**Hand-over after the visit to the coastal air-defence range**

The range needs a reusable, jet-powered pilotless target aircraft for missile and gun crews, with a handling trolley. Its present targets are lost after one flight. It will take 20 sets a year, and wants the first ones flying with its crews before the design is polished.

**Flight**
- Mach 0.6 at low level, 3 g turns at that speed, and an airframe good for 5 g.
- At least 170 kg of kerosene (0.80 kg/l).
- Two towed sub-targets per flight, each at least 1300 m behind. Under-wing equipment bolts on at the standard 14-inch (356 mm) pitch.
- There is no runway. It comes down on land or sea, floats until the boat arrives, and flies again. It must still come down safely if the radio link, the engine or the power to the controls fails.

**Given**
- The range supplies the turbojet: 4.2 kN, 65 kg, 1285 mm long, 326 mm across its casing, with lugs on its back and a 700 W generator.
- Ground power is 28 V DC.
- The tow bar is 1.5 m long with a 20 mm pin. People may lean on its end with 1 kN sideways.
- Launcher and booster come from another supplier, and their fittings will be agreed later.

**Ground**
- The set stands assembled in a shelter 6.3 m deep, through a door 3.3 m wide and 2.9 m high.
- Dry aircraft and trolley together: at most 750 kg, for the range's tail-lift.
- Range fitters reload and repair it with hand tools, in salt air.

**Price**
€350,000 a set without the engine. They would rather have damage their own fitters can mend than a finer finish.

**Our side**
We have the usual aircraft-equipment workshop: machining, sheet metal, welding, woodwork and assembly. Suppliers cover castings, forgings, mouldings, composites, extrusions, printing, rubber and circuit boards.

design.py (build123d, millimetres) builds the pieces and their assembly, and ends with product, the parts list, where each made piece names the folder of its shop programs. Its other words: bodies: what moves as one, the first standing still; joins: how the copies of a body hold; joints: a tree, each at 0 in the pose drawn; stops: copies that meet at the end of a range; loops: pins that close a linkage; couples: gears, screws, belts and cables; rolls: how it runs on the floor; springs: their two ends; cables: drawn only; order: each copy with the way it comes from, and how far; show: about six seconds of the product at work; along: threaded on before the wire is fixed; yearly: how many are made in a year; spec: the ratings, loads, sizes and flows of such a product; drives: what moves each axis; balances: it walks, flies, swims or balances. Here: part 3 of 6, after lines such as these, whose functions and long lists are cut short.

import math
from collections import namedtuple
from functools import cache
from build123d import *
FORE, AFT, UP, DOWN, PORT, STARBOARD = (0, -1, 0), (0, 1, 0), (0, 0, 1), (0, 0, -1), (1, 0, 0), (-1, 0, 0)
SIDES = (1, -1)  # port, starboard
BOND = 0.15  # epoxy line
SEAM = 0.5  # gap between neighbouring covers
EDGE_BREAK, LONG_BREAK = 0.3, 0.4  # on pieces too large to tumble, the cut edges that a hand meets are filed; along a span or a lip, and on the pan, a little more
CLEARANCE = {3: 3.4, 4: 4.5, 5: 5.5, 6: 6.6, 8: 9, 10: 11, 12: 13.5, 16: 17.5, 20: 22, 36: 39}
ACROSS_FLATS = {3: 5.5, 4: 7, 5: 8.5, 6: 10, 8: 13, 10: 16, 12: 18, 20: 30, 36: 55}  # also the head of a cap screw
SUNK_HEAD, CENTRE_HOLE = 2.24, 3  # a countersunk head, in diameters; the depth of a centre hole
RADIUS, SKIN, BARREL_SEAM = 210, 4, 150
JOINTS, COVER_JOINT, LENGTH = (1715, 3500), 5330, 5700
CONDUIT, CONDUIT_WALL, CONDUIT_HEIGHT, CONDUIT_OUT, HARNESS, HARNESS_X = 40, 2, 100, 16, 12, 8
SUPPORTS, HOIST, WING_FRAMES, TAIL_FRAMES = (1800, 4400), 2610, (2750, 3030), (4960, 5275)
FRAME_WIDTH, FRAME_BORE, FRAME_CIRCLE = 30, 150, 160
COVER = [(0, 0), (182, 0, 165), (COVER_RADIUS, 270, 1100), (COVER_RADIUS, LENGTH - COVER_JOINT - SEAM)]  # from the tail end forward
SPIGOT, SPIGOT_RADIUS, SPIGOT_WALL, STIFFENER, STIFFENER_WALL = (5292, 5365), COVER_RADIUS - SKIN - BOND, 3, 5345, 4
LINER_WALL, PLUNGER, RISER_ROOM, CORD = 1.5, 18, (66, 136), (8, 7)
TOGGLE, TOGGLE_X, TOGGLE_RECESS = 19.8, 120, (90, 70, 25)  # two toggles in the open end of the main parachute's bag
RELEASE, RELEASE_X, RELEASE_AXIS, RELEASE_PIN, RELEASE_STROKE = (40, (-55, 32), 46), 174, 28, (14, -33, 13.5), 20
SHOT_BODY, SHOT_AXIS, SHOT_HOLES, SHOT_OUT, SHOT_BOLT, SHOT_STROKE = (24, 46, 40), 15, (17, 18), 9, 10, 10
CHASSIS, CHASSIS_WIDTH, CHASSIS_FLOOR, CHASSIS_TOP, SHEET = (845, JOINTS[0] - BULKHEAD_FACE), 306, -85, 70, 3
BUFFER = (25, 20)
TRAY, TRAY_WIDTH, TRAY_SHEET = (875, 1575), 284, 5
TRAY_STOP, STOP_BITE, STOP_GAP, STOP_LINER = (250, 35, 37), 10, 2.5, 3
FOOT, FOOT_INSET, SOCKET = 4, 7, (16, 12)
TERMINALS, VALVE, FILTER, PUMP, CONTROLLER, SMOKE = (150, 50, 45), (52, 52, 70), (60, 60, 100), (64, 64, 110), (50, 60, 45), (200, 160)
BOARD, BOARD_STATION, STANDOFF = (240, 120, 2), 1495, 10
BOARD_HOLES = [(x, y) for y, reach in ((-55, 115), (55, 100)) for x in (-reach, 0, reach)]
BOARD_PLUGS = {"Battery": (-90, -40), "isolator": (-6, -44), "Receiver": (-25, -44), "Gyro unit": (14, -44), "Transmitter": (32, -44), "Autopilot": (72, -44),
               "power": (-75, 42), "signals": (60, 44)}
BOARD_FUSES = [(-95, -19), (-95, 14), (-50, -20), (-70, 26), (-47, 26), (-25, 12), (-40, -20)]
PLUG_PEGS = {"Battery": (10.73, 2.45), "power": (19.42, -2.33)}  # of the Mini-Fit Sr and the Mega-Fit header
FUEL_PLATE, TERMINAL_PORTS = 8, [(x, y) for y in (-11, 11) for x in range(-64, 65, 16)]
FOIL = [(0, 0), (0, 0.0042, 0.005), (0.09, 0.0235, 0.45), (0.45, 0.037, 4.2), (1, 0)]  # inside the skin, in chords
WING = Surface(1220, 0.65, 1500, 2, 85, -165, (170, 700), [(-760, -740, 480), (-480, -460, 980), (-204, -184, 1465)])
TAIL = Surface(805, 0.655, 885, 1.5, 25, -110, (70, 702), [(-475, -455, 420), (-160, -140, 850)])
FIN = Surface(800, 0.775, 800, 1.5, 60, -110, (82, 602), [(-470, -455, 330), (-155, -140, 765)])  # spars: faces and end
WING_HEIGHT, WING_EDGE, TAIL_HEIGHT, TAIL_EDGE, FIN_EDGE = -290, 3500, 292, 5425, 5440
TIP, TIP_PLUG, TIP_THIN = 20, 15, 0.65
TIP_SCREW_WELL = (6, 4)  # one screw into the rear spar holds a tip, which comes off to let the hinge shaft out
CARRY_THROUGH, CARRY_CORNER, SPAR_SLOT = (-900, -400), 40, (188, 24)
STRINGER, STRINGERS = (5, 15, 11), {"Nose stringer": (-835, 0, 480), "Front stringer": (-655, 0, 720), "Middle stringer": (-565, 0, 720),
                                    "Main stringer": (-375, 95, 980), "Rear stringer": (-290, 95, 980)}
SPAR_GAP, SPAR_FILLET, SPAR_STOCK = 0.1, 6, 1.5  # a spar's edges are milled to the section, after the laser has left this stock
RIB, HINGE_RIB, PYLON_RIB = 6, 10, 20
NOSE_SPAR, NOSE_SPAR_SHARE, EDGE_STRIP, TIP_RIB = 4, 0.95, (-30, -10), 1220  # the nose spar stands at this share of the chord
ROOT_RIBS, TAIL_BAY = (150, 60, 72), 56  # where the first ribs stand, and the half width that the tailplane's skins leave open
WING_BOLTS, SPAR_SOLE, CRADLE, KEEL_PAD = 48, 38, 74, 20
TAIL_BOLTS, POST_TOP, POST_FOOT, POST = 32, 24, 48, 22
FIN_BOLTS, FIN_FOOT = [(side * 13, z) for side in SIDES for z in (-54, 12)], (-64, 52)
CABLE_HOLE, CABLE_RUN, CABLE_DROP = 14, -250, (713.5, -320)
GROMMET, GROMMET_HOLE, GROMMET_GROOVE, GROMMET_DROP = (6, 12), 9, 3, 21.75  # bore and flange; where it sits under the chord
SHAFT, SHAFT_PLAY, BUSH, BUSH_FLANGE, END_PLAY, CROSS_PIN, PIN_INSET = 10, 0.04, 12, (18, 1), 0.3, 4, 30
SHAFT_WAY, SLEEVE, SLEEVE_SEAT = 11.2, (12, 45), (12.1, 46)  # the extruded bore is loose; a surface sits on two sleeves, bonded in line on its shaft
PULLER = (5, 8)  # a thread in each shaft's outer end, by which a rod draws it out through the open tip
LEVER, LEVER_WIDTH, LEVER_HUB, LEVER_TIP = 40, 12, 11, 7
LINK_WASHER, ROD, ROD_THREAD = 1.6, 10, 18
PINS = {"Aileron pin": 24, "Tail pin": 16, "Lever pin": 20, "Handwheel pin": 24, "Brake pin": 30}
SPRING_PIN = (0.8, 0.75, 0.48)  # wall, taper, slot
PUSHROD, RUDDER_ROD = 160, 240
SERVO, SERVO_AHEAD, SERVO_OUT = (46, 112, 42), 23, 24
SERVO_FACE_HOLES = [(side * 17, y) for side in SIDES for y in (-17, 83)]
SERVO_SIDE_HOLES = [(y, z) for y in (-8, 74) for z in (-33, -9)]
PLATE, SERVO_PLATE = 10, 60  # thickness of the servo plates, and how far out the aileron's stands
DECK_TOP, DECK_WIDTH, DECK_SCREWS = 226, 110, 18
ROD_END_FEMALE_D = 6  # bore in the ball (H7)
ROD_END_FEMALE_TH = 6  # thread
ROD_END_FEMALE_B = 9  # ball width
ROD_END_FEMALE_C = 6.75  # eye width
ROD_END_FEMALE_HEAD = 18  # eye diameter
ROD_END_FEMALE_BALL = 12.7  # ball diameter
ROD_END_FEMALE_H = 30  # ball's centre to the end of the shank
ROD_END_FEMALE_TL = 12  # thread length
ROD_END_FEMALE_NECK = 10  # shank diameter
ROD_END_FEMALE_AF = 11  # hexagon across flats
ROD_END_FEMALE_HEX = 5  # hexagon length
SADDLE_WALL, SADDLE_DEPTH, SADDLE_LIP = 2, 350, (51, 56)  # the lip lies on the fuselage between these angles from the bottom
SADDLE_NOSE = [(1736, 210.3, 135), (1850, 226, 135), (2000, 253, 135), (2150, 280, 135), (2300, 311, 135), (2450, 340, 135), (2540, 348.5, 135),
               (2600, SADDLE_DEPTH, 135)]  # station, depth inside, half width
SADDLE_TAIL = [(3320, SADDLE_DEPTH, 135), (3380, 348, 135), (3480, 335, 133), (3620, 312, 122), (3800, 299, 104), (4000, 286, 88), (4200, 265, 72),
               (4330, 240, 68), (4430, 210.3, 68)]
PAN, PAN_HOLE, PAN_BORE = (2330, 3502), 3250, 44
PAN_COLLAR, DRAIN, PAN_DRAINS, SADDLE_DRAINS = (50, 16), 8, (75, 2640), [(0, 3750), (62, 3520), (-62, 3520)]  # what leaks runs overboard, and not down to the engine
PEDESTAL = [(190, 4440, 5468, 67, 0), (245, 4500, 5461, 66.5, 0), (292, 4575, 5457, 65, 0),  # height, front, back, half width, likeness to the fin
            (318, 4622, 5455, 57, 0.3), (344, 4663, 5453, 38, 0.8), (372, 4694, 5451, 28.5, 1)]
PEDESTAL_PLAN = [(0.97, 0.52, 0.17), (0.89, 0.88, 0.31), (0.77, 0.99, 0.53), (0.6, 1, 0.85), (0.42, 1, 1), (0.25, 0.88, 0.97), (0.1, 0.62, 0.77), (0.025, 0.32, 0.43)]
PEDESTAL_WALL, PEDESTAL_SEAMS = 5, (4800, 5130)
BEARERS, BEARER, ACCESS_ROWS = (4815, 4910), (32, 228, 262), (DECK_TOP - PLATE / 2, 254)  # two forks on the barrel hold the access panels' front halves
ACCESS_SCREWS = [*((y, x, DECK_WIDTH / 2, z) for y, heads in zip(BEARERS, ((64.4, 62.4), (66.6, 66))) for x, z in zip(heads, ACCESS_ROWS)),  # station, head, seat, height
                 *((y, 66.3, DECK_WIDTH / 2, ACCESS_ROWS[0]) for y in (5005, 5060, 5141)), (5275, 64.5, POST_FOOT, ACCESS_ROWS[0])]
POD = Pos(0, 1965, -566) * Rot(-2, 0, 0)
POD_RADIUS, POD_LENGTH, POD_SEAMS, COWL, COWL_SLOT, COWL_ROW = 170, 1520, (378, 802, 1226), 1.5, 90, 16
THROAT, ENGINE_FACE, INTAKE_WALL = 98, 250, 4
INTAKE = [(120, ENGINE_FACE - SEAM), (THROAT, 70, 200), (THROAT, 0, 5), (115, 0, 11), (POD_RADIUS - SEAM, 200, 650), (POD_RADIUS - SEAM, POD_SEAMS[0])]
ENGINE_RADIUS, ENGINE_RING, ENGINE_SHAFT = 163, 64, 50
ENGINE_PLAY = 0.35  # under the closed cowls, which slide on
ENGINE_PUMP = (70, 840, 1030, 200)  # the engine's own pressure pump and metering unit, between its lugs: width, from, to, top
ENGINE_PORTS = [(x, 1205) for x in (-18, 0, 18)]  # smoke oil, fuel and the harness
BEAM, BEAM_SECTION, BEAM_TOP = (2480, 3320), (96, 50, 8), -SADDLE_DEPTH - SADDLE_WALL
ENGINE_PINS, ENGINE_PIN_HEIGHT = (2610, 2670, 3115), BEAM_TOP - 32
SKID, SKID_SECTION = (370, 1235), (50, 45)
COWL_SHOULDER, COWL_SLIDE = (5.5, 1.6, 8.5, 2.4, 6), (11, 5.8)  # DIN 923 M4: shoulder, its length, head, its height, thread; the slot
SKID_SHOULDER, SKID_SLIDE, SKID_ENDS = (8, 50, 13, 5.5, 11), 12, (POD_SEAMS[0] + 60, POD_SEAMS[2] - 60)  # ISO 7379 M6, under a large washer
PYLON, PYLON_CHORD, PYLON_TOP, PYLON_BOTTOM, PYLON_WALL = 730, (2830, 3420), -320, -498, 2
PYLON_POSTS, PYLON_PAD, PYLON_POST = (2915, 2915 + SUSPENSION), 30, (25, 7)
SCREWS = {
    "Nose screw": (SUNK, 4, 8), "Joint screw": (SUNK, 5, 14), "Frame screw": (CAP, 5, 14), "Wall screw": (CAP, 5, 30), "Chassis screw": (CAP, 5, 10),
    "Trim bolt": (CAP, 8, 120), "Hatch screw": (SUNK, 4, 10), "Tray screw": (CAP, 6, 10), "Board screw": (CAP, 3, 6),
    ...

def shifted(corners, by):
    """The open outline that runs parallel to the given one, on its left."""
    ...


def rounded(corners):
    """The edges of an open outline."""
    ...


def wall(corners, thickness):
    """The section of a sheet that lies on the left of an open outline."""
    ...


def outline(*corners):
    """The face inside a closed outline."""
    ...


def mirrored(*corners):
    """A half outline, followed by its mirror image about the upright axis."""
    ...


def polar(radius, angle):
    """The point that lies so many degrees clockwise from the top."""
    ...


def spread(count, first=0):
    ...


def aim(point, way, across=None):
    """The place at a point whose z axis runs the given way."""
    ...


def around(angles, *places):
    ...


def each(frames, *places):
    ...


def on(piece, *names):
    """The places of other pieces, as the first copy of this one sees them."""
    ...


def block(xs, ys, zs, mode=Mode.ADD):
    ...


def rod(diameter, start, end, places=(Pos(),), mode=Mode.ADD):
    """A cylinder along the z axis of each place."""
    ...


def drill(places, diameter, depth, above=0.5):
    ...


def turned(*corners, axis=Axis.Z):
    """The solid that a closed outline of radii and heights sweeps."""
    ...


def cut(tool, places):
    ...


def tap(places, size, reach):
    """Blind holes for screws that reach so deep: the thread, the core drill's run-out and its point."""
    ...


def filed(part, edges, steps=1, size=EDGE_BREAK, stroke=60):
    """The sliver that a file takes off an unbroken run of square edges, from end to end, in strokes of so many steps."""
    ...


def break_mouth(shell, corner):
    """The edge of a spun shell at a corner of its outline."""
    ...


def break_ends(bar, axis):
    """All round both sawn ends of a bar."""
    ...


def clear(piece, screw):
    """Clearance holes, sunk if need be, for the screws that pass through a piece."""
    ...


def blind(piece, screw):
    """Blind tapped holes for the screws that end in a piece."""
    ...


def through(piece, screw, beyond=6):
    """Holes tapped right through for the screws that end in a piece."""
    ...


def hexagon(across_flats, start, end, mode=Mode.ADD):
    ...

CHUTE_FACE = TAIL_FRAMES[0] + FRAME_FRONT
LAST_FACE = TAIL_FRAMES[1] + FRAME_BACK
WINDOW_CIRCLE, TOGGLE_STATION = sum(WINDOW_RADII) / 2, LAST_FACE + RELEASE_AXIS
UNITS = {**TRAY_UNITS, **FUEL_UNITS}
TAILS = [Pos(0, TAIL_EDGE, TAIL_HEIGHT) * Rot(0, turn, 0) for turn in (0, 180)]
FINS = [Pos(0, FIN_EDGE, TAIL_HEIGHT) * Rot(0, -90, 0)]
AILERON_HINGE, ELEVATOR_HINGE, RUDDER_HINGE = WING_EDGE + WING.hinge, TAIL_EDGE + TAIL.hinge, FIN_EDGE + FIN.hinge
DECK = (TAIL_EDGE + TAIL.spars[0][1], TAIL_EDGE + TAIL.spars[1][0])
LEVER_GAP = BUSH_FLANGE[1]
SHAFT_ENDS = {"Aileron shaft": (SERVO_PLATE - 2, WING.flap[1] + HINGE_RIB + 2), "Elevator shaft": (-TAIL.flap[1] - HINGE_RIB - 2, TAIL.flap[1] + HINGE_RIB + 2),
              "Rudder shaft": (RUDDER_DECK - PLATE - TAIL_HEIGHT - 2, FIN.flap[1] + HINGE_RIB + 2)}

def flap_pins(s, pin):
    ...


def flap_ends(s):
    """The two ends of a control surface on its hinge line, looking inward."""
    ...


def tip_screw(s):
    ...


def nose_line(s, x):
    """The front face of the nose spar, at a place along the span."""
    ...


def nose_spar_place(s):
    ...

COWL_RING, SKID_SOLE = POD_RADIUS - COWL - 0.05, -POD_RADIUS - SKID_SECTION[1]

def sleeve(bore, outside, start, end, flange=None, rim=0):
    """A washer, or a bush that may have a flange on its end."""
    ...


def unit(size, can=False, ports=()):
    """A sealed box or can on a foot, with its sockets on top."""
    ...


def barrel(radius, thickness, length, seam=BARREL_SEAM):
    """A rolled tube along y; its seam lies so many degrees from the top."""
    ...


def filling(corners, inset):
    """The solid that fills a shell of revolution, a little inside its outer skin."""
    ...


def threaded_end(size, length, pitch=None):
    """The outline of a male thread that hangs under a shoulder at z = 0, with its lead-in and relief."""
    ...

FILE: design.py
@cache
def make_drogue_lashing():
    """The foot of the drogue's strop. On the release pin it holds the main parachute in; freed, it draws the bag out."""
    (width, thickness), bore = CORD, TOGGLE + 0.4
    length = RELEASE_X - TOGGLE_X + (bore + RELEASE_PIN[0]) / 2 + 0.2
    with BuildPart() as loop:
        with BuildSketch():
            with Locations(((length - bore) / 2, 0)):
                SlotOverall(length + 2 * thickness, bore + 2 * thickness)
                SlotOverall(length, bore, mode=Mode.SUBTRACT)
        extrude(amount=width / 2, both=True)
    return loop.part

@cache
def make_release_body():
    """An electric pin puller; its pin crosses a slot along y. Its screws go in from aft, through the open tail."""
    (width, ends, height), (pin, tail, nose) = RELEASE, RELEASE_PIN
    with BuildPart() as body:
        block((-width / 2, width / 2), ends, (0, height))
        block((-width, width), (-CORD[0] / 2 - 0.5, CORD[0] / 2 + 0.5), (10, height), Mode.SUBTRACT)
        rod(pin + 0.06, tail - RELEASE_STROKE - 0.5, nose + 0.5, [aim((0, 0, RELEASE_AXIS), AFT)], Mode.SUBTRACT)
        clear("Release body", "Release screw")
    return body.part


@cache
def make_release_pin():
    with BuildPart() as pin:
        rod(*RELEASE_PIN, [aim((0, 0, RELEASE_AXIS), AFT)])
        chamfer(pin.edges().sort_by(Axis.Y)[-1], 1)
    return pin.part


@cache
def make_parachute_liner():
    return barrel(FRAME_BORE - BOND, LINER_WALL, LAST_FACE - CHUTE_FACE)


@cache
def make_main_parachute():
    radius, length, (room, deep) = FRAME_BORE - LINER_WALL - 2 * BOND, STIFFENER - CHUTE_FACE, RISER_ROOM
    with BuildPart() as bag:
        add(turned((0, deep), (room, deep), (room, 0), (radius, 0, 15), (radius, length, 15), (0, length), axis=Axis.Y))
        block((-radius, 0), (0, deep), (-CORD[0], CORD[0]), Mode.SUBTRACT)  # the riser's channel
        block((-radius, -TOGGLE_X - 15), (0, length), (-CORD[0], CORD[0]), Mode.SUBTRACT)
        inner, back, half = TOGGLE_RECESS
        for side in SIDES:
            block((side * inner, side * radius), (length - back, length), (-half, half), Mode.SUBTRACT)
        rod(TOGGLE, -half - 5, half + 5, [Pos(side * TOGGLE_X, TOGGLE_STATION - CHUTE_FACE, 0) for side in SIDES])
    return bag.part


@cache
def make_drogue():
    with BuildPart() as bag:
        add(filling(COVER, SKIN + BOND))
        rod(2 * FRAME_BORE - 10, 0, LENGTH - STIFFENER - BOND, [aim((0, 0, 0), AFT)], Mode.INTERSECT)
    return bag.part


@cache
def make_parachute_cover():
    with BuildPart() as cover:
        revolve(wall(COVER, SKIN), Axis.Y)
        break_mouth(cover, COVER[-1])
    return cover.part


@cache
def make_cover_spigot():
    """Two latches face each other, as the short spigot could swing out round one."""
    with BuildPart() as spigot:
        add(barrel(SPIGOT_RADIUS, SPIGOT_WALL, SPIGOT[1] - SPIGOT[0]))
        drill(around((0, 180), Pos(0, LAST_FACE + SHOT_AXIS - SPIGOT[0], SPIGOT_RADIUS)), SHOT_BOLT + 1, 2 * SPIGOT_WALL)
    return spigot.part


@cache
def make_cover_stiffener():
    radius = SPIGOT_RADIUS - SPIGOT_WALL - BOND
    return barrel(radius, radius - FRAME_BORE, STIFFENER_WALL)


@cache
def make_ejector():
    length = STIFFENER - LAST_FACE
    return turned((0, -10), (2.5, -10), (2.5, 0), (PLUNGER / 2, 0), (PLUNGER / 2, length - 4), (5, length - 4), (5, length), (0, length))


@cache
def make_latch_body():
    """An electric lock bolt on its foot, the motor above the bolt; the bolt comes out along y."""
    (width, length, height), (across, back) = SHOT_BODY, SHOT_HOLES
    with BuildPart() as body:
        block((-width / 2, width / 2), (-length, 0), (0, height))
        block((-across - 5, across + 5), (-back - 6, 6 - back), (0, FOOT))
        drill([Pos(side * across, -back, FOOT) for side in SIDES], CLEARANCE[5], FOOT)
        drill([aim((0, 0, SHOT_AXIS), AFT)], SHOT_BOLT + 0.06, 30 + SHOT_STROKE)
    return body.part


@cache
def make_latch_bolt():
    with BuildPart() as bolt:
        rod(SHOT_BOLT, -30, SHOT_OUT, [aim((0, 0, SHOT_AXIS), AFT)])
        chamfer(bolt.edges().sort_by(Axis.Y)[-1], 0.5)
    return bolt.part


# ---- Equipment bay


@cache
def make_equipment_chassis():
    """A folded trough, screwed to the front bulkhead by two feet; its other end lies in the rest."""
    half, length, bend = CHASSIS_WIDTH / 2, CHASSIS[1] - CHASSIS[0], 2 * SHEET
    trough = [(-half, CHASSIS_TOP), (-half, CHASSIS_FLOOR, bend), (half, CHASSIS_FLOOR, bend), (half, CHASSIS_TOP)]
    with BuildPart() as chassis:
        extrude(Plane.XZ.offset(2 * bend) * wall(trough, SHEET), length - 2 * bend, FORE)
        foot = extrude(Plane.XY.offset(-CHASSIS_TOP) * wall([(half, -2 * bend), (half, 0, bend), (half - 34, 0)], SHEET), 2 * CHASSIS_TOP, UP)
        mirror(foot, Plane.YZ)
        with BuildSketch(Plane.YZ):
            add(outline((-length, CHASSIS_FLOOR + 35), (-100, CHASSIS_TOP), (-length, CHASSIS_TOP)))
            for station, height, radius in ((-110, -5, 42), (-240, -18, 34), (-370, -30, 26)):
                with Locations((station, height)):
                    Circle(radius)
        extrude(amount=half, both=True, mode=Mode.SUBTRACT)
        with BuildSketch():
            with Locations((0, -225), (0, -555)):
                RectangleRounded(180, 260, 30)
        extrude(amount=CHASSIS_FLOOR, mode=Mode.SUBTRACT)
        clear("Equipment chassis", "Chassis screw")
        clear("Equipment chassis", "Stop screw")
        drill(on("Equipment chassis", "Buffer foot"), CLEARANCE[6], SHEET)
    return chassis.part


@cache
def make_equipment_tray():
    half, bend = TRAY_WIDTH / 2, 2.6 * TRAY_SHEET
    with BuildPart() as tray:
        extrude(Plane.XZ * wall([(-half, 28), (-half, -TRAY_SHEET, bend), (half, -TRAY_SHEET, bend), (half, 28)], TRAY_SHEET), TRAY[1] - TRAY[0], AFT)
        clear("Equipment tray", "Tray screw")
        through("Equipment tray", "Unit screw")
        drill(on("Equipment tray", "Board standoff"), 3, TRAY_SHEET)
    return tray.part


def tray_jaw(gap):
    """The room round the tray's end, seen along x."""
    return outline((-gap, BUFFER[1] - gap, 0.5), (STOP_BITE, BUFFER[1] - gap), (STOP_BITE, BUFFER[1] + TRAY_SHEET + gap), (-gap, BUFFER[1] + TRAY_SHEET + gap, 0.5))


@cache
def make_tray_stop():
    length, width, height = TRAY_STOP
    with BuildPart() as stop:
        with BuildSketch(Plane.YZ):
            with Locations((STOP_BITE, 0)):
                RectangleRounded(width, height, 1, align=(Align.MAX, Align.MIN))
            add(tray_jaw(STOP_GAP + STOP_LINER), mode=Mode.SUBTRACT)
        extrude(amount=length / 2, both=True)
        blind("Tray stop", "Stop screw")
    return stop.part


@cache
def make_stop_liner():
    with BuildPart() as liner:
        with BuildSketch(Plane.YZ):
            add(tray_jaw(STOP_GAP + STOP_LINER))
            add(tray_jaw(STOP_GAP), mode=Mode.SUBTRACT)
        extrude(amount=TRAY_STOP[0] / 2, both=True)
    return liner.part


@cache
def make_buffer_foot():
    return turned((0, -18), (3, -18), (3, 0), (BUFFER[0] / 2, 0), (BUFFER[0] / 2, 2), (0, 2))


@cache
def make_buffer_rubber():
    radius, top = BUFFER[0] / 2, BUFFER[1]
    return turned((0, 2), (radius, 2), (radius, top - 2), (4.7, top - 2), (4.7, top - 7), (0, top - 7))


@cache
def make_buffer_head():
    radius, top = BUFFER[0] / 2, BUFFER[1]
    return turned((0, top - 7), (4.7, top - 7), (4.7, top - 2), (radius, top - 2), (radius, top), (3, top), (3, top - 6), (0, top - 6))


@cache
def make_unit(name):
    return unit(UNITS[name], can=name.startswith("Fuel"))


@cache
def make_terminal_box():
    return unit(TERMINALS, ports=TERMINAL_PORTS)


@cache
def make_junction_board():
    with BuildPart() as board:
        with BuildSketch():
            RectangleRounded(*BOARD[:2], 3)
            with Locations(*BOARD_HOLES):
                Circle(1.6, mode=Mode.SUBTRACT)
            with Locations(*BOARD_FUSES):
                Circle(1.2, mode=Mode.SUBTRACT)
            with Locations(*(Vector(BOARD_PLUGS[plug]) + Vector(side * x, y) for plug, (x, y) in PLUG_PEGS.items() for side in SIDES)):
                Circle(1.5, mode=Mode.SUBTRACT)
        extrude(amount=BOARD[2])
    return board.part


@cache
def make_board_standoff():
    with BuildPart() as standoff:
        hexagon(ACROSS_FLATS[3], 0, STANDOFF)
        rod(3, -6, 0)
        drill([Pos(0, 0, STANDOFF)], 3, 6)
    return standoff.part


@cache
def make_fuel_plate():
    with BuildPart() as plate:
        with BuildSketch(Plane.XZ):
            add(outline(*mirrored((120, 136, 10), (146, 74, 10), (146, -70, 10), (112, -132, 10))))
            with Locations((0, CONDUIT_HEIGHT)):
                Circle(CONDUIT / 2 + 3, mode=Mode.SUBTRACT)
        extrude(amount=FUEL_PLATE, dir=AFT)
        clear("Fuel plate", "Fuel plate screw")
        through("Fuel plate", "Unit screw")
    return plate.part


# ---- Wing and tail


def foil(s, x, grow=0):
    """The upper half of the section inside the skin, at a place along the span."""
    chord = s.chord - s.sweep * x
    return shifted([(chord * (u - 1), *(chord * v for v in rest)) for u, *rest in FOIL], grow)


def depth(s, x, y):
    """Half the room between the skins."""
    return max(p.Y for e in rounded(foil(s, x)) for p in e.find_intersection_points(Axis((y, 0, 0), AFT)))


def profile(s, x, grow=0):
    """The whole section, flat on the XY plane."""
    upper = foil(s, x, grow)
    edges = rounded([*((y, -z, *r) for y, z, *r in upper[:0:-1]), *upper[1:]] if grow else upper)
    closing = [Edge.make_line(upper[-1], (upper[-1][0], -upper[-1][1]))] if grow else [e.mirror(Plane.XZ) for e in edges]
    return Face(Wire([*edges, *closing]))


def envelope(s, start, end, gap):
    """The solid that the surface fills between two places along the span."""
    with BuildPart() as solid:
        loft([Plane.YZ.offset(x) * profile(s, x, s.skin + gap) for x in (start, end)], ruled=True)
    return solid.part


def flap_radius(s):
    return -s.hinge * FOIL[3][1] / (1 - FOIL[3][0]) + s.skin


def cut_out_rim(xs, ys, grow, height):
    """A level of the chamfer round a skin's cut-out: so much larger than the cut-out, and parallel to the skin's flat rear slope."""
    (x0, x1), (y0, y1), slope = (xs[0] - grow, xs[1] + grow), (ys[0] - grow, ys[1]), FOIL[3][1] / (1 - FOIL[3][0])
    return Face(Wire.make_polygon([(x, y, height - slope * y) for x, y in ((x0, y0), (x1, y0), (x1, y1), (x0, y1))]))


def skin(s, lower=False):
    """One pressed skin, cut back for its control surface; its outer cut edges are broken, and the nose's filling closes the seam in front.

    The wing's begins in the middle, and is open there round the spars' posts and the servos.
    """
    start, end = 0 if s is WING else s.root, s.span - TIP - BOND
    with BuildPart() as sheet:
        loft([Plane.YZ.offset(x) * wall(foil(s, x), thickness) for x, thickness in ((start, s.skin), (end - EDGE_BREAK, s.skin), (end, s.skin - EDGE_BREAK))], ruled=True)
        split(bisect_by=Plane.XY.offset(BOND))
        runs = Wire.combine(sheet.edges().filter_by(lambda e: e.length > s.span / 4 and (e.center().Z < BOND + 0.01 or e.center().Y > 0)))
        runs = runs.sort_by(lambda run: run.position_at(0.5).Y)
        slivers = [filed(sheet.part, run.edges(), size=LONG_BREAK) for run in (runs[0], *runs[-2:])]
        xs, ys = (s.flap[0] - END_PLAY, s.flap[1] + END_PLAY), (s.hinge - flap_radius(s) - 2, 5)
        block(xs, ys, (-5, 50), Mode.SUBTRACT)
        for height, outward in ((s.skin, 1), (0, -1)):
            loft([cut_out_rim(xs, ys, grow, height + outward * (grow - EDGE_BREAK)) for grow in (-EDGE_BREAK, 2 * EDGE_BREAK)], ruled=True, mode=Mode.SUBTRACT)
        add(slivers, mode=Mode.SUBTRACT)
        if s is TAIL:
            with BuildSketch():
                add(outline((0, -700), (s.root, -700), (TAIL_BAY, -520), (TAIL_BAY, -90), (s.root, 1), (0, 1)))
            extrude(amount=50, mode=Mode.SUBTRACT)
        if s is WING:
            with BuildSketch():
                for edge, beyond in zip(CARRY_THROUGH, (-s.chord - 10, 10)):
                    add(outline((-1, edge), (s.root, edge, CARRY_CORNER), (s.root, beyond), (-1, beyond)))
            extrude(amount=60, mode=Mode.SUBTRACT)
            for x, y, length, width, radius in skin_openings(lower):
                with BuildSketch(Plane((x, y, 0))):
                    RectangleRounded(length, width, radius)
                extrude(amount=50, mode=Mode.SUBTRACT)
            if lower:
                drill([Pos(*CABLE_DROP, 50)], GROMMET_HOLE, 50)
            mirror(about=Plane.YZ)
        if lower:
            mirror(about=Plane.XY, mode=Mode.REPLACE)
    return sheet.part


def skin_openings(lower):
    """Middle, size and corner radius of each opening in the port half of a wing skin."""
    slots = [(0, (fore + aft) / 2, *SPAR_SLOT, 3) for fore, aft, _ in WING.spars[:2]]
    return slots + [(PYLON, y - WING_EDGE, PYLON_RIB + 4, PYLON_PAD + 4, 3) for y in PYLON_POSTS if lower]


def spar_edge(s, y, start, end):
    """The upper edge of a spar's face, from near the root to its end."""
    stations = [start + (end - start) * (1 - (1 - i / 10) ** 1.5) for i in range(11)]
    return [(x, depth(s, x, y) - SPAR_GAP) for x in stations]


def eased(corners):
    """A clockwise outline whose sharper inside corners are rounded for the mill."""
    points = [Vector(corner[:2]) for corner in corners]
    turns = [(b - a).get_signed_angle(c - b, Vector(UP)) for a, b, c in zip(points[-1:] + points, points, points[1:] + points[:1])]
    return [(*corner, SPAR_FILLET) if len(corner) == 2 and turn > 20 else corner for corner, turn in zip(corners, turns)]


def spar_solid(s, spar, start, corners):
    """A plate whose edges follow the section on both its faces; corners gives its outline from the upper and the lower edge."""
    edges = [spar_edge(s, y, start, spar[2]) for y in spar[:2]]
    with BuildPart() as plate:
        loft([Plane.XZ.offset(-y) * outline(*eased(corners(edge, [(x, -z) for x, z in reversed(edge)]))) for y, edge in zip(spar, edges)], ruled=True)
        if spar is s.spars[-1]:
            tap(around((0, 180), tip_screw(s)), *SCREWS["Tip screw"][1:])
    return plate.part


def spar_plate(s, spar, top, bottom, start):
    """A spar that runs through from side to side; top and bottom are the port half of its middle."""
    with BuildPart() as plate:
        add(spar_solid(s, spar, start, lambda upper, lower: mirrored(*top, *upper, *lower, *bottom)))
        rod(2 * RADIUS, *spar[:2], [aim((0, 0, -WING_HEIGHT if s is WING else -TAIL_HEIGHT), AFT, PORT)], Mode.SUBTRACT)
    return plate.part


def stringer_top(name, x):
    y = STRINGERS[name][0]
    return min(depth(WING, abs(x), y + side * STRINGER[0] / 2) for side in SIDES) - SPAR_GAP


def stringer_foot(name, x):
    (_, deep, shallow), (_, start, end) = STRINGER, STRINGERS[name]
    return stringer_top(name, x) - deep - (shallow - deep) * (abs(x) - start) / (end - start)


@cache
def make_stringer(name):
    """It lies in notches of the ribs; the three in front run through the middle with the skin."""
    _, start, end = STRINGERS[name]
    stations = [start + (end - BOND - start) * i / 10 for i in range(11)]
    stations = stations if start else [*(-x for x in stations[:0:-1]), *stations]
    with BuildPart() as strip:
        with BuildSketch(Plane.XZ):
            add(outline(*((x, stringer_top(name, x)) for x in stations), *((x, stringer_foot(name, x)) for x in reversed(stations))))
        extrude(amount=STRINGER[0] / 2, both=True)
    return strip.part


def nose_filling(s):
    """Filled epoxy, poured in from the root: it closes the leading edge, and ties both skins together ahead of the nose spar."""
    ends, sections = (nose_spar_place(s).position.X, s.span - TIP - TIP_PLUG - 1), []
    for x in ends:
        nose = s.sweep * x - s.chord
        with BuildSketch() as section:
            add(profile(s, x))
            add(outline((nose - 1, 50), (nose - 1, -50), (nose_line(s, x), -50), (nose_line(s, x), 50)), mode=Mode.INTERSECT)
        sections.append(Plane.YZ.offset(x) * section.sketch.face())
    with BuildPart() as filling:
        loft(sections, ruled=True)
    return filling.part


def wing_spar(name, spar):
    keel = -SADDLE_DEPTH - WING_HEIGHT
    with BuildPart() as plate:
        add(spar_plate(WING, spar, [(CRADLE, 110), (CRADLE, depth(WING, CRADLE, spar[0]), 2 * SPAR_FILLET)],
                       [(CRADLE, -SPAR_SOLE), (KEEL_PAD + 12, -SPAR_SOLE, SPAR_FILLET), (KEEL_PAD, keel)], SPAR_SLOT[0] / 2 - 2))
        clear(name, "Wing bolt")
        blind(name, "Beam bolt")
        clear(name, "Servo plate screw")
    return plate.part


def nose_spar(s):
    """A swept web that ties the two skins together close behind the leading edge."""
    ends = (nose_spar_place(s).position.X, s.span - TIP - TIP_PLUG - 1)
    length, (root, end) = (ends[1] - ends[0]) * math.hypot(1, NOSE_SPAR_SHARE * s.sweep), (depth(s, x, nose_line(s, x)) - 0.05 for x in ends)
    with BuildPart() as web:
        with BuildSketch(Plane.XZ):
            add(outline((0, root), (0, -root), (length, -end), (length, end)))
        extrude(amount=NOSE_SPAR, dir=AFT)
    return web.part


def edge_strip(s):
    """An extruded wedge that joins the skins along the trailing edge."""
    fore, aft = ((y + BOND, depth(s, s.root, y + BOND) - 0.05) for y in EDGE_STRIP)
    with BuildPart() as wedge:
        with BuildSketch(Plane.YZ.offset(s.flap[1] + END_PLAY)):
            add(outline(fore, (fore[0], -fore[1]), (aft[0], -aft[1]), aft))
        extrude(amount=s.span - TIP - BOND - s.flap[1] - END_PLAY)
    return wedge.part


def rib(s, x, fore, aft, thickness=RIB, start=None):
    """A rib between two stations, with a notch for each stringer that crosses it, and slots to lighten it and to pass cables."""
    fore = max(fore, nose_line(s, x + thickness) + NOSE_SPAR * math.hypot(1, NOSE_SPAR_SHARE * s.sweep) + BOND)
    with BuildPart() as plate:
        with BuildSketch(Plane.YZ.offset(x if start is None else start)):
            add(profile(s, x + thickness + 3))
            with Locations((fore, 0)):
                Rectangle(aft - fore, 100, align=(Align.MIN, Align.CENTER), mode=Mode.INTERSECT)
            first, last = max(fore + 25, 0.85 * (s.sweep * x - s.chord)), min(aft - 20, -140)
            crossed = {y: name for name, (y, _, end) in STRINGERS.items() if s is WING and fore < y < aft and x < end}
            for y, name in crossed.items():
                with Locations((y, min(stringer_foot(name, at) for at in (x, x + thickness)) - BOND)):
                    Rectangle(STRINGER[0] + 2 * BOND, 50, align=(Align.CENTER, Align.MIN), mode=Mode.SUBTRACT)
            stops = [first, *(y + side * 15 for y in crossed for side in (-1, 1)), last]
            for first, last in zip(stops[::2], stops[1::2]):
                if thickness == RIB and last - first > 40:
                    with Locations(((first + last) / 2, 0)):
                        SlotOverall(last - first, round(min(depth(s, x, first), depth(s, x, last))), mode=Mode.SUBTRACT)
        extrude(amount=thickness)
    return plate.part


def pylon_rib(name, fore, aft, post):
    with BuildPart() as plate:
        add(rib(WING, PYLON - PYLON_RIB / 2, fore, aft, PYLON_RIB, -PYLON_RIB / 2))
        block((-PYLON_RIB / 2, PYLON_RIB / 2), [post - WING_EDGE + side * PYLON_PAD / 2 for side in SIDES], (PYLON_TOP - WING_HEIGHT, 0))
        through(name, "Pylon bolt", 40)
    return plate.part


def hinge_rib(s):
    """A wedge behind the rear spar that carries a hinge bush; it is bonded with the shaft through its bush, which lines it up."""
    with BuildPart() as wedge:
        with Locations((0, -s.hinge, 0)):
            add(rib(s, s.flap[1], s.spars[-1][1], -30, HINGE_RIB, 0))
        rod(BUSH, 0, HINGE_RIB, [aim((0, 0, 0), PORT)], Mode.SUBTRACT)
    return wedge.part


def flap(s):
    """An extruded control surface round its hinge line."""
    radius, gap = flap_radius(s), BUSH_FLANGE[1] + END_PLAY
    slope, void = (radius - s.skin) / -s.hinge, (SHAFT, -s.hinge - 28)
    with BuildPart() as surface:
        with BuildSketch(Plane.YZ.offset(s.flap[0] + gap)):
            add(outline((0, radius), (0, -radius), (-s.hinge, -s.skin, 2 * LONG_BREAK), (-s.hinge, s.skin, 2 * LONG_BREAK)))
            Circle(radius)
            Circle(SHAFT_WAY / 2, mode=Mode.SUBTRACT)
            add(outline(*((y, side * (radius - slope * y - 2.2), 0.8) for y, side in zip((*void, *void[::-1]), (1, 1, -1, -1)))), mode=Mode.SUBTRACT)
        extrude(amount=s.flap[1] - s.flap[0] - 2 * gap)
        break_ends(surface, Axis.X)
        rod(SLEEVE_SEAT[0], 0, SLEEVE_SEAT[1], each([Pos(0, -s.hinge, 0)], *flap_ends(s)), Mode.SUBTRACT)
        rod(CROSS_PIN, -3 * radius, radius, each([Pos(0, -s.hinge, 0)], *flap_pins(s, "Tail pin")), Mode.SUBTRACT)
    return surface.part


def tip(s):
    """A rounded cap, plugged into the skins and screwed to the end of the rear spar."""
    root = s.span - TIP
    with BuildPart() as cap:
        add(envelope(s, root, s.span - TIP / 2, 0))
        loft([Plane.YZ.offset(x) * profile(s, x, s.skin).transform_geometry(Matrix([[1, 0, 0, 0], [0, thin, 0, 0], [0, 0, 1, 0]]))
              for x, thin in ((s.span - TIP / 2, 1), (s.span, TIP_THIN))], ruled=True)
        add(rib(s, root - TIP_PLUG, 0.9 * (s.sweep * root - s.chord), -30, TIP_PLUG))
        drill([tip_screw(s)], CLEARANCE[3], TIP + TIP_PLUG)
        rod(TIP_SCREW_WELL[0], 0, TIP, [tip_screw(s)], Mode.SUBTRACT)
    return cap.part


@cache
def make_upper_wing_skin():
    return skin(WING)


@cache
def make_lower_wing_skin():
    return skin(WING, lower=True)


@cache
def make_front_spar():
    return wing_spar("Front spar", WING.spars[0])


@cache
def make_main_spar():
    return wing_spar("Main spar", WING.spars[1])


def rear_spar_section(grow=0):
    fore, aft, _ = WING.spars[2]
    high, low = (depth(WING, 0, y) - SPAR_GAP + grow for y in (fore, aft))
    return outline((fore - grow, high), (aft + grow, low), (aft + grow, -low), (fore - grow, -high))


@cache
def make_rear_spar():
    """One to each wing, from the servo plate to the tip; skins and ribs hand its load on to the two spars that run through."""
    root = SERVO_PLATE - 2
    return spar_solid(WING, WING.spars[2], PYLON, lambda upper, lower: [(root, upper[0][1]), *upper, *lower, (root, lower[-1][1])])


@cache
def make_wing_nose_filling():
    return nose_filling(WING)


@cache
def make_tailplane_nose_filling():
    return nose_filling(TAIL)


@cache
def make_fin_nose_filling():
    return nose_filling(FIN)


@cache
def make_wing_nose_spar():
    return nose_spar(WING)


@cache
def make_tailplane_nose_spar():
    return nose_spar(TAIL)


@cache
def make_fin_nose_spar():
    return nose_spar(FIN)


@cache
def make_wing_edge_strip():
    return edge_strip(WING)


@cache
def make_tailplane_edge_strip():
    return edge_strip(TAIL)


@cache
def make_fin_edge_strip():
    return edge_strip(FIN)


@cache
def make_root_nose_rib():
    return rib(WING, ROOT_RIBS[0], -WING.chord, WING.spars[0][0])


@cache
def make_root_middle_rib():
    return rib(WING, ROOT_RIBS[0], WING.spars[0][1], WING.spars[1][0])


@cache
def make_root_rear_rib():
    return rib(WING, ROOT_RIBS[0], WING.spars[1][1], WING.spars[2][0])


@cache
def make_inner_nose_rib():
    return rib(WING, WING.spars[0][2], -WING.chord, WING.spars[1][0])


@cache
def make_inner_rear_rib():
    return rib(WING, WING.spars[0][2], WING.spars[1][1], WING.spars[2][0])


@cache
def make_outer_rib():
    return rib(WING, WING.spars[1][2], -WING.chord, WING.spars[2][0])


@cache
def make_tip_rib():
    return rib(WING, TIP_RIB, -WING.chord, WING.spars[2][0])


@cache
def make_pylon_nose_rib():
    return pylon_rib("Pylon nose rib", -WING.chord, WING.spars[1][0], PYLON_POSTS[0])


@cache
def make_pylon_rear_rib():
    return pylon_rib("Pylon rear rib", WING.spars[1][1], WING.spars[2][0], PYLON_POSTS[1])


@cache
def make_grommet():
    bore, flange = GROMMET
    half = [(GROMMET_HOLE / 2, GROMMET_GROOVE / 2), (flange / 2, GROMMET_GROOVE / 2), (flange / 2, GROMMET_GROOVE, 1), (bore / 2, GROMMET_GROOVE)]
    return turned(*half, *((c[0], -c[1], *c[2:]) for c in reversed(half)))


@cache
def make_wing_hinge_rib():
    return hinge_rib(WING)


@cache
def make_aileron():
    return flap(WING)


@cache
def make_wing_tip():
    return tip(WING)


@cache
def make_servo_plate():
    """It stands between the main and the rear spar and carries the aileron's servo and inner bush."""
    fore, aft, half = WING.spars[1][1], WING.hinge + 16, SERVO[0] / 2 + 2
    with BuildPart() as plate:
        with BuildSketch(Plane.YZ):
            add(outline((fore, half), (aft, half, 12), (aft, -half, 12), (fore, -half)))
            add(rear_spar_section(BOND), mode=Mode.SUBTRACT)
            for station, diameter in ((WING.hinge, BUSH), (WING.hinge - PUSHROD, 18), (CABLE_RUN, 18)):
                with Locations((station, 0)):
                    Circle(diameter / 2, mode=Mode.SUBTRACT)
        extrude(amount=PLATE / 2, both=True)
        blind("Servo plate", "Servo plate screw")
        head = SUNK_HEAD * 2 + 0.1  # sunk from both sides, as the plate serves both wings
        cut(turned((0, 1), (head + 1, 1), (CLEARANCE[4] / 2, CLEARANCE[4] / 2 - head), (CLEARANCE[4] / 2, -PLATE), (0, -PLATE)),
            [Rot(0, turn, 0) * place for turn in (0, 180) for place in on("Servo plate", "Servo screw")[:4]])
    return plate.part


@cache
def make_tailplane_skin():
    return skin(TAIL)


@cache
def make_tailplane_counter_skin():
    return skin(TAIL, lower=True)


@cache
def make_tail_front_spar():
    with BuildPart() as plate:
        add(spar_plate(TAIL, TAIL.spars[0], [(POST_FOOT, POST_TOP)], [(POST_FOOT, -POST_TOP, SPAR_FILLET), (POST_FOOT, -100)], TAIL_BAY + 4))
        clear("Tail front spar", "Tail bolt")
        clear("Tail front spar", "Deck screw")
        clear("Tail front spar", "Fin bolt")
        rod(CABLE_HOLE, TAIL.spars[0][0], TAIL.spars[0][1], [aim((0, 0, -20), AFT)], Mode.SUBTRACT)
    return plate.part


@cache
def make_tail_rear_spar():
    """Its post is narrow, so that the pushrods pass on both sides."""
    shoulder = DECK_TOP + 2 - TAIL_HEIGHT
    with BuildPart() as plate:
        add(spar_plate(TAIL, TAIL.spars[1], [(POST, POST_TOP)], [(POST, -10, SPAR_FILLET), (POST, shoulder, SPAR_FILLET), (POST_FOOT, shoulder), (POST_FOOT, -100)], POST + 12))
        clear("Tail rear spar", "Tail bolt")
        clear("Tail rear spar", "Deck screw")
        through("Tail rear spar", "Fin bolt")
        blind("Tail rear spar", "Access screw")
    return plate.part


@cache
def make_tailplane_root_rib():
    return rib(TAIL, ROOT_RIBS[1], TAIL.spars[0][1], TAIL.spars[1][0])


@cache
def make_tailplane_rib():
    return rib(TAIL, TAIL.spars[0][2], -TAIL.chord, TAIL.spars[1][0])


@cache
def make_tailplane_tip():
    return tip(TAIL)


@cache
def make_tail_hinge_rib():
    return hinge_rib(FIN)


@cache
def make_elevator():
    return flap(TAIL)


@cache
def make_rudder():
    return flap(FIN)


@cache
def make_fin_starboard_skin():
    return skin(FIN)


@cache
def make_fin_port_skin():
    return skin(FIN, lower=True)


def fin_spar(spar):
    foot = [(FIN_FOOT[0], POST), (FIN_FOOT[1] - 25, POST)]
    return spar_solid(FIN, spar, FIN_FOOT[1], lambda upper, lower: [*foot, *upper, *lower, *((x, -z) for x, z in reversed(foot))])


@cache
def make_fin_front_spar():
    with BuildPart() as plate:
        add(fin_spar(FIN.spars[0]))
        through("Fin front spar", "Fin bolt")
        rod(CABLE_HOLE, FIN.spars[0][0], FIN.spars[0][1], [aim((-20, 0, 0), AFT)], Mode.SUBTRACT)
    return plate.part


@cache
def make_fin_rear_spar():
    with BuildPart() as plate:
        add(fin_spar(FIN.spars[1]))
        clear("Fin rear spar", "Fin bolt")
        through("Fin rear spar", "Bracket screw")
    return plate.part


@cache
def make_fin_root_rib():
    return rib(FIN, ROOT_RIBS[2], FIN.spars[0][1], FIN.spars[1][0])


@cache
def make_fin_rib():
    return rib(FIN, FIN.spars[0][2], -FIN.chord, FIN.spars[1][0])


@cache
def make_fin_tip():
    return tip(FIN)


@cache
def make_rudder_bracket():
    with BuildPart() as bracket:
        block((-18, 18), (FIN.spars[1][1] - FIN.hinge, BUSH), (-PLATE, 0))
        drill([Pos()], BUSH, PLATE)
        clear("Rudder bracket", "Bracket screw")
    return bracket.part


@cache
def make_tail_deck():
    length = DECK[1] - DECK[0]
    with BuildPart() as deck:
        with BuildSketch():
            add(outline(*mirrored((DECK_WIDTH / 2, 0), (DECK_WIDTH / 2, length - 120), (DECK_WIDTH / 2 - 10, length))))
        extrude(amount=-PLATE)
        clear("Tail deck", "Servo screw")
        drill([Pos(-LEVER, RUDDER_HINGE - RUDDER_ROD - DECK[0], 0)], 9, PLATE)  # lets a key reach the rudder's link screw
        blind("Tail deck", "Deck screw")
        blind("Tail deck", "Access screw")
    return deck.part


# ---- Controls


def shaft(name, pins):
    """A ground torque shaft, cross-drilled for its lever and its surface."""
    with BuildPart() as bar:
        rod(SHAFT - SHAFT_PLAY, *SHAFT_ENDS[name])
        rod(CROSS_PIN, -2 * SHAFT, 0, on(name, pins, "Lever pin"), Mode.SUBTRACT)
        tap([Pos(0, 0, SHAFT_ENDS[name][1])], *PULLER)
    return bar.part


@cache
def make_aileron_shaft():
    return shaft("Aileron shaft", "Aileron pin")


@cache
def make_elevator_shaft():
    return shaft("Elevator shaft", "Tail pin")


@cache
def make_rudder_shaft():
    return shaft("Rudder shaft", "Tail pin")


@cache
def make_shaft_sleeve():
    with BuildPart() as tube:
        add(sleeve(SHAFT, SLEEVE[0], 0, SLEEVE[1]))
        chamfer(tube.edges().filter_by(GeomType.CIRCLE).group_by(SortBy.RADIUS)[0], 0.4)
        rod(CROSS_PIN, -3 * SHAFT, 0, on("Shaft sleeve", "Aileron pin")[:1], Mode.SUBTRACT)
    return tube.part


@cache
def make_hinge_bush():
    return sleeve(SHAFT, BUSH, BUSH_FLANGE[1] - HINGE_RIB, 0, *BUSH_FLANGE)


@cache
def make_pin(name):
    """A slotted spring pin to ISO 8752, as it sits in its drilled hole."""
    length, (thickness, taper, slot) = PINS[name], SPRING_PIN
    with BuildPart() as pin:
        with Locations((0, 0, -length / 2)):
            Cylinder(CROSS_PIN / 2, length)
            chamfer(pin.edges().filter_by(GeomType.CIRCLE), taper, thickness / 2)
            Cylinder(CROSS_PIN / 2 - thickness, length, mode=Mode.SUBTRACT)
        with Locations((0, -CROSS_PIN / 2, -length / 2)):
            Box(slot, CROSS_PIN, length, mode=Mode.SUBTRACT)
    return pin.part


@cache
def make_lever():
    with BuildPart() as lever:
        with BuildSketch():
            lean = math.degrees(math.asin((LEVER_HUB - LEVER_TIP) / LEVER))
            (hub_x, hub_y), (tip_x, tip_y) = polar(LEVER_HUB, lean), polar(LEVER_TIP, lean)
            add(outline((hub_x, hub_y), (hub_x, -hub_y), (LEVER + tip_x, -tip_y), (LEVER + tip_x, tip_y)))
            Circle(LEVER_HUB)
            with Locations((LEVER, 0)):
                Circle(LEVER_TIP)
        extrude(amount=LEVER_WIDTH)
        drill([Pos(0, 0, LEVER_WIDTH)], SHAFT, LEVER_WIDTH)
        chamfer([edge for edge in lever.edges().filter_by(GeomType.CIRCLE) if edge.radius == SHAFT / 2], 0.5)
        through("Lever", "Link screw")
        rod(CROSS_PIN, -3 * LEVER_HUB, LEVER_HUB, on("Lever", "Lever pin")[:1], Mode.SUBTRACT)
    return lever.part


@cache
def make_link_washer():
    return sleeve(6.4, 12, 0, LINK_WASHER)

def make_rod_end_female_body():
    with BuildPart() as body:
        with Locations(Location((0, 0, 0), (90, 0, 0))):
            Cylinder(ROD_END_FEMALE_HEAD / 2, ROD_END_FEMALE_C)
        fillet(body.edges().filter_by(GeomType.CIRCLE), ROD_END_FEMALE_C * 0.15)
        with Locations((0, 0, -ROD_END_FEMALE_H)):
            Cylinder(ROD_END_FEMALE_NECK / 2, ROD_END_FEMALE_H - ROD_END_FEMALE_BALL / 4 - ROD_END_FEMALE_HEAD / 4, align=(Align.CENTER, Align.CENTER, Align.MIN))
        with BuildSketch(Plane.XY.offset(-ROD_END_FEMALE_H)):
            RegularPolygon(ROD_END_FEMALE_AF / 2, 6, major_radius=False)
        extrude(amount=ROD_END_FEMALE_HEX)
        with Locations((0, 0, -ROD_END_FEMALE_H)):
            Cylinder(ROD_END_FEMALE_TH / 2, ROD_END_FEMALE_TL, align=(Align.CENTER, Align.CENTER, Align.MIN), mode=Mode.SUBTRACT)  # tapped
        with Locations(Location((0, ROD_END_FEMALE_C / 2, 0), (90, 0, 0)), Location((0, -ROD_END_FEMALE_C / 2, 0), (90, 0, 0))):
            Cylinder(ROD_END_FEMALE_BALL * 0.35 + ROD_END_FEMALE_HEAD * 0.15, ROD_END_FEMALE_C * 0.1, mode=Mode.SUBTRACT)  # the race lies a little below the eye's faces
        Sphere(ROD_END_FEMALE_BALL / 2 + 0.03, mode=Mode.SUBTRACT)
    return body.part


def make_rod_end_female_ball():
    with BuildPart() as ball:
        Sphere(ROD_END_FEMALE_BALL / 2)
        Box(ROD_END_FEMALE_BALL, ROD_END_FEMALE_B, ROD_END_FEMALE_BALL, mode=Mode.INTERSECT)
        with Locations(Location((0, 0, 0), (90, 0, 0))):
            Cylinder(ROD_END_FEMALE_D / 2, ROD_END_FEMALE_B, mode=Mode.SUBTRACT)
    return ball.part


def pushrod(centres):
    shoulder = centres / 2 - ROD_END_FEMALE_H - 7
    lower = [(r, z - shoulder) for r, z in (*threaded_end(6, ROD_THREAD), (ROD / 2, 0))]
    return turned(*lower, *((r, -z) for r, z in reversed(lower)))


@cache
def make_pushrod():
    return pushrod(PUSHROD)


@cache
def make_rudder_pushrod():
    return pushrod(RUDDER_ROD)


SERVO_HOLES = [*(Pos(x, y, 0) for x, y in SERVO_FACE_HOLES), *(aim((x, y, -SERVO[2]), DOWN) for x, y in SERVO_FACE_HOLES),
               *(aim((SERVO[0] / 2, y, z), PORT) for y, z in SERVO_SIDE_HOLES)]


@cache
def make_servo():
    width, length, height = SERVO
    with BuildPart() as case:
        with BuildSketch():
            with Locations((0, length / 2 - SERVO_AHEAD)):
                RectangleRounded(width, length, 4)
        extrude(amount=-height)
        rod(12, 0, 6, [aim((-width / 2, length - 2 * SERVO_AHEAD, -height / 2), STARBOARD)])  # the lead's gland
        drill([Pos()], SHAFT + 0.02, 30)
        drill(SERVO_HOLES, 4, 8)
    return case.part


@cache
def make_servo_output():
    with BuildPart() as output:
        rod(SHAFT - SHAFT_PLAY, -29.9, SERVO_OUT)
        rod(CROSS_PIN, -SHAFT, SHAFT, [aim((0, 0, z + LEVER_GAP + LEVER_WIDTH / 2), AFT) for z in (0, PLATE)], Mode.SUBTRACT)
    return output.part


# ---- Fairings


def saddle_section(station, bottom, half, filled):
    """A section of the saddle: its full shape under the wing, faded towards the fuselage as it gets shallower."""
    seat, (root, lip), steps = RADIUS + BOND, SADDLE_LIP, 12
    meet, slope = Vector(polar(seat, 180 - root)), Vector(polar(1, 90 - root))
    full = Edge.make_bezier(*((k * half, -SADDLE_DEPTH) for k in (0, 0.45, 0.9, 1.05)), (half, 30 - SADDLE_DEPTH), (half, -230), meet - slope * 45, meet)
    share, inner, outer = (bottom - seat) / (SADDLE_DEPTH - seat), [], []
    for t in (i / steps for i in range(steps + 1)):
        inner.append(Vector(polar(seat, 180 - root * t)) * (1 - share) + full.position_at(t) * share)
        way = Vector(polar(seat * math.radians(root), 90 - root * t)) * (1 - share) + full.tangent_at(t) * (full.length * share)
        outer.append(inner[-1] - Vector(UP).cross(way.normalized()) * SADDLE_WALL)
    edges = []
    for points, radius in ((outer, seat + SADDLE_WALL), (inner, seat))[:1 if filled else 2]:
        edges.append(Edge.make_spline([*(Vector(-p.X, p.Y) for p in points[:0:-1]), *points], parameters=list(range(2 * steps + 1))))
        edges += [Edge.make_three_point_arc(*(polar(radius, 180 + side * a) for a in (root, (root + lip) / 2, lip))) for side in SIDES]
    rims = [[polar(radius, 180 + side * lip) for radius in (seat + SADDLE_WALL, seat)] for side in SIDES]
    edges += [Edge.make_line(rims[0][0], rims[1][0])] if filled else [Edge.make_line(*rim) for rim in rims]
    return Plane.XZ.offset(-station) * Face(Wire(edges))


@cache
def saddle_form(filled=False):
    with BuildPart() as form:
        loft([saddle_section(*row, filled) for row in SADDLE_NOSE])
        loft([saddle_section(*row, filled) for row in (SADDLE_NOSE[-1], SADDLE_TAIL[0])], ruled=True)
        loft([saddle_section(*row, filled) for row in SADDLE_TAIL])
    return form.part


def wing_notch():
    with BuildPart() as notch:
        with BuildSketch(Plane.YZ):
            with Locations((WING_EDGE + 2 * SEAM, WING_HEIGHT)):
                add(profile(WING, WING.root + 3, WING.skin + 2 * SEAM))
        extrude(amount=RADIUS, both=True)
    return notch.part


def saddle_rim(part):
    """What is filed off the outside of a part of the saddle: along both lips, round its ends, and over the wing."""
    box, middle = part.bounding_box(), polar(RADIUS, 180 - SADDLE_LIP[1])[1]
    skins = part.faces().filter_by(lambda f: f.geom_type != GeomType.PLANE and f.area > 2000)
    outside = skins.filter_by(lambda f: f.normal_at().dot(Vector(f.center().X, 0, f.center().Z - middle)) > 0).edges()
    lips = [outside.filter_by(lambda e: e.center().Z > box.max.Z - SADDLE_WALL and side * e.center().X > 0) for side in SIDES]
    ends = [run.edges() for y in (box.min.Y, PAN[0], box.max.Y) for run in Wire.combine(outside.filter_by_position(Axis.Y, y - BOND, y + BOND))]
    notch = part.faces().filter_by(lambda f: f.geom_type != GeomType.BSPLINE and f.normal_at().Z < -0.9 and f.area > 100).edges()
    ends += [run.edges() for run in Wire.combine(edge for edge in outside if edge in notch)]
    return [*(filed(part, lip, size=LONG_BREAK) for lip in lips), filed(part, ends[0], 60, stroke=5), *(filed(part, end, 60) for end in ends[1:])]


@cache
def make_saddle_fairing():
    with BuildPart() as saddle:
        add(saddle_form())
        block((-RADIUS, RADIUS), PAN, (-2 * RADIUS, WING_HEIGHT), Mode.SUBTRACT)
        block((-RADIUS, RADIUS), (PAN[1], LENGTH), (-2 * RADIUS, 0), Mode.SUBTRACT)
        add(wing_notch(), mode=Mode.SUBTRACT)
        for sliver in saddle_rim(saddle.part):
            add(sliver, mode=Mode.SUBTRACT)
    return saddle.part


@cache
def make_saddle_tail():
    """It comes off for the glands, the ailerons' links and the screws of the rear fuselage joint."""
    with BuildPart() as tail:
        add(saddle_form())
        block((-RADIUS, RADIUS), (PAN[1] + SEAM, LENGTH), (-2 * RADIUS, 0), Mode.INTERSECT)
        for sliver in saddle_rim(tail.part):
            add(sliver, mode=Mode.SUBTRACT)
        clear("Saddle tail", "Saddle screw")
        drill([Pos(x, y, WING_HEIGHT) for x, y in SADDLE_DRAINS], DRAIN, RADIUS)
    return tail.part


@cache
def make_belly_pan():
    with BuildPart() as pan:
        add(saddle_form())
        block((-RADIUS, RADIUS), (PAN[0] + SEAM, PAN[1] - SEAM), (-2 * RADIUS, WING_HEIGHT - 2 * WING.skin), Mode.INTERSECT)
        add(wing_notch(), mode=Mode.SUBTRACT)
        ends = pan.faces().filter_by(Axis.Y).sort_by(SortBy.AREA)[-2:]
        chamfer([end.edges().sort_by(SortBy.LENGTH)[-1] for end in ends], LONG_BREAK)
        clear("Belly pan", "Beam bolt")
        drill([Pos(0, PAN_HOLE, WING_HEIGHT)], PAN_BORE, RADIUS)
        drill([Pos(side * PAN_DRAINS[0], PAN_DRAINS[1], WING_HEIGHT) for side in SIDES], DRAIN, RADIUS)
    return pan.part


@cache
def make_pan_collar():
    return sleeve(PAN_BORE, PAN_COLLAR[0], 0, PAN_COLLAR[1])


def pedestal_section(height, front, back, half, likeness, inset=0):
    front, back, half = front + 2 * inset, back - 1.5 * inset, half - inset
    flank = [(half * (plain + likeness * (slim - plain)), front + along * (back - front)) for along, plain, slim in PEDESTAL_PLAN]
    stops = [0, 0.08, 0.19, 0.31, 0.45, 0.58, 0.71, 0.83, 0.92, 1]
    return Face(Wire([Edge.make_spline([(0, back, height), *((side * x, y, height) for x, y in flank), (0, front, height)], parameters=stops, scale=False,
                                       tangents=[(side * half * (7 - 5 * likeness), 0, 0), (-side * half * 4.2, 0, 0)]) for side in SIDES]))


@cache
def pedestal(gap):
    """The fairing that stands on the fuselage, carries the tailplane through and blends into the fin."""
    with BuildPart() as shell:
        for inset, mode in ((0, Mode.ADD), (PEDESTAL_WALL, Mode.SUBTRACT)):
            for rows in (PEDESTAL[:3], PEDESTAL[2:]):
                loft([pedestal_section(*row, inset) for row in rows], mode=mode)
        rod(2 * (RADIUS + BOND), SUPPORTS[1], LENGTH, [aim((0, 0, 0), AFT, DOWN)], Mode.SUBTRACT)
        cut(envelope(TAIL, TAIL.root - 5, 2 * TAIL_BAY, gap), TAILS)
        cut(envelope(FIN, FIN.root - 5, 2 * FIN.root, gap), FINS)
    return shell.part


def pedestal_part(xs, ys, zs=(0, 2 * RADIUS), gap=2 * SEAM):
    with BuildPart() as part:
        add(pedestal(gap))
        block(xs, ys, zs, Mode.INTERSECT)
    return part.part


def screwed_part(name, sides, ys, zs):
    """A part of the pedestal that comes off, with a boss for each of its screws."""
    with BuildPart() as part:
        add(pedestal_part([RADIUS * side for side in sides], ys, zs))
        for y, head, seat, z in (screw for screw in ACCESS_SCREWS if ys[0] < screw[0] < ys[1]):
            rod(12, seat, head - 1.5, [aim((0, y, z), (side, 0, 0)) for side in sides if side])
        clear(name, "Access screw")
    return part.part


def access_panel(name, side):
    return screwed_part(name, (0, side), (PEDESTAL_SEAMS[0] + SEAM, PEDESTAL_SEAMS[1] - SEAM), (0, TAIL_HEIGHT))


def fin_fillet(side):
    return pedestal_part((0, side * RADIUS), (PEDESTAL_SEAMS[0] + SEAM, PEDESTAL_SEAMS[1] - SEAM), (TAIL_HEIGHT, 2 * RADIUS), BOND)


@cache
def make_panel_bearer():
    """The servos' leads pass between its two horns."""
    inner, floor, top = BEARER
    with BuildPart() as bearer:
        with BuildSketch(Plane.XZ):
            add(outline(*mirrored((inner, floor, 5), (inner, top, 2), (DECK_WIDTH / 2, top, 2), (DECK_WIDTH / 2, FRAME_BORE))))
            Circle(RADIUS + BOND, mode=Mode.SUBTRACT)
        extrude(amount=PLATE / 2, both=True)
        blind("Panel bearer", "Access screw")
    return bearer.part


@cache
def make_pedestal_nose():
    return pedestal_part((-RADIUS, RADIUS), (SUPPORTS[1], PEDESTAL_SEAMS[0]))


@cache
def make_pedestal_tail():
    return screwed_part("Pedestal tail", SIDES, (PEDESTAL_SEAMS[1], LENGTH), (0, 2 * RADIUS))


@cache
def make_port_access_panel():
    return access_panel("Port access panel", 1)


@cache
def make_starboard_access_panel():
    return access_panel("Starboard access panel", -1)


@cache
def make_port_fin_fillet():
    return fin_fillet(1)


@cache
def make_starboard_fin_fillet():
    return fin_fillet(-1)


# ---- Engine pod


@cache
def make_engine_beam():
    width, height, web = BEAM_SECTION
    with BuildPart() as beam:
        with BuildSketch(Plane.XZ):
            add(outline(*mirrored((width / 2, 0, 1), (width / 2, -height, 1), (width / 2 - web, -height, 1), (width / 2 - web, -web, 4))))
        extrude(amount=BEAM[1] - BEAM[0], dir=AFT)
        clear("Engine beam", "Beam bolt")
        clear("Engine beam", "Engine screw")
        through("Engine beam", "Fairing screw")
        drill([Pos(0, PAN_HOLE - BEAM[0], 0)], PAN_BORE, web)
    return beam.part


ENGINE_HOLES = {"Intake screw": INTAKE_WALL, "Cowl screw": COWL, "Skid screw": SKID_SECTION[1] + COWL, "Engine screw": BEAM_SECTION[2]}  # with the grip of each

SLIDE_SCREWS = {"Cowl slide screw": (4, COWL_SHOULDER), "Skid slide screw": (6, SKID_SHOULDER)}


@cache
def make_engine():
    """The casing of the turbojet, with the rings that take the cowls and two lugs that hang in the beam."""
    ring, inner = COWL_RING, BEAM_SECTION[0] / 2 - BEAM_SECTION[2] - 0.2
    with BuildPart() as casing:
        add(turned((120, ENGINE_FACE), (135, ENGINE_FACE), (135, 340), (ENGINE_RADIUS, 345), (ENGINE_RADIUS, POD_SEAMS[2] + 30), (112, POD_LENGTH - 10),
                   (109, POD_LENGTH - 10), (140, 1230), (140, 760), (120, 620), axis=Axis.Y))
        axis = [aim((0, 0, 0), AFT)]
        for radius, start, end in ((INTAKE[-1][0] - INTAKE_WALL - ENGINE_PLAY, 345, POD_SEAMS[0] + SEAM), (ring, POD_SEAMS[0] + SEAM, POD_SEAMS[0] + 75),
                                   (ring, POD_SEAMS[1] - 30, POD_SEAMS[1] + 30), (ring, POD_SEAMS[2] - 75, POD_SEAMS[2]),
                                   (POD_RADIUS - COWL - ENGINE_PLAY, POD_SEAMS[2], POD_SEAMS[2] + 28)):
            add(turned((150, start), (radius, start), (radius, end), (150, end), axis=Axis.Y))
        for station in (300, 1290):  # the bearing housings on their struts
            rod(ENGINE_RING + 16, station, station + 40, axis)
            rod(14, 0, 134, around(spread(3), Pos(0, station + 20, 0)))
        rod(ENGINE_SHAFT + 0.06, ENGINE_FACE, POD_LENGTH, axis, Mode.SUBTRACT)
        for first, last in (ENGINE_PINS[:2], ENGINE_PINS[2:] * 2):
            with Locations(POD.inverse() * Pos(0, (first + last) / 2, ENGINE_PIN_HEIGHT + 14)):
                Box(2 * inner, last - first + 36, 85, align=(Align.CENTER, Align.CENTER, Align.MAX))
        width, first, last, top = ENGINE_PUMP
        block((-width / 2, width / 2), (first, last), (150, top))
        rod(2 * 140, 620, 1230, axis, Mode.SUBTRACT)
        rod(SOCKET[0], ENGINE_RADIUS - 5, POD_RADIUS + 4, [Pos(x, y) for x, y in ENGINE_PORTS])
        for name in ENGINE_HOLES:
            drill(on("Engine", name), SCREWS[name][1], SCREWS[name][2] + 2)
        for name, (size, (shoulder, length, _, _, thread)) in SLIDE_SCREWS.items():
            drill(on("Engine", name), size, length + thread + 2)
            drill(on("Engine", name), shoulder + 0.05, length)
    return casing.part
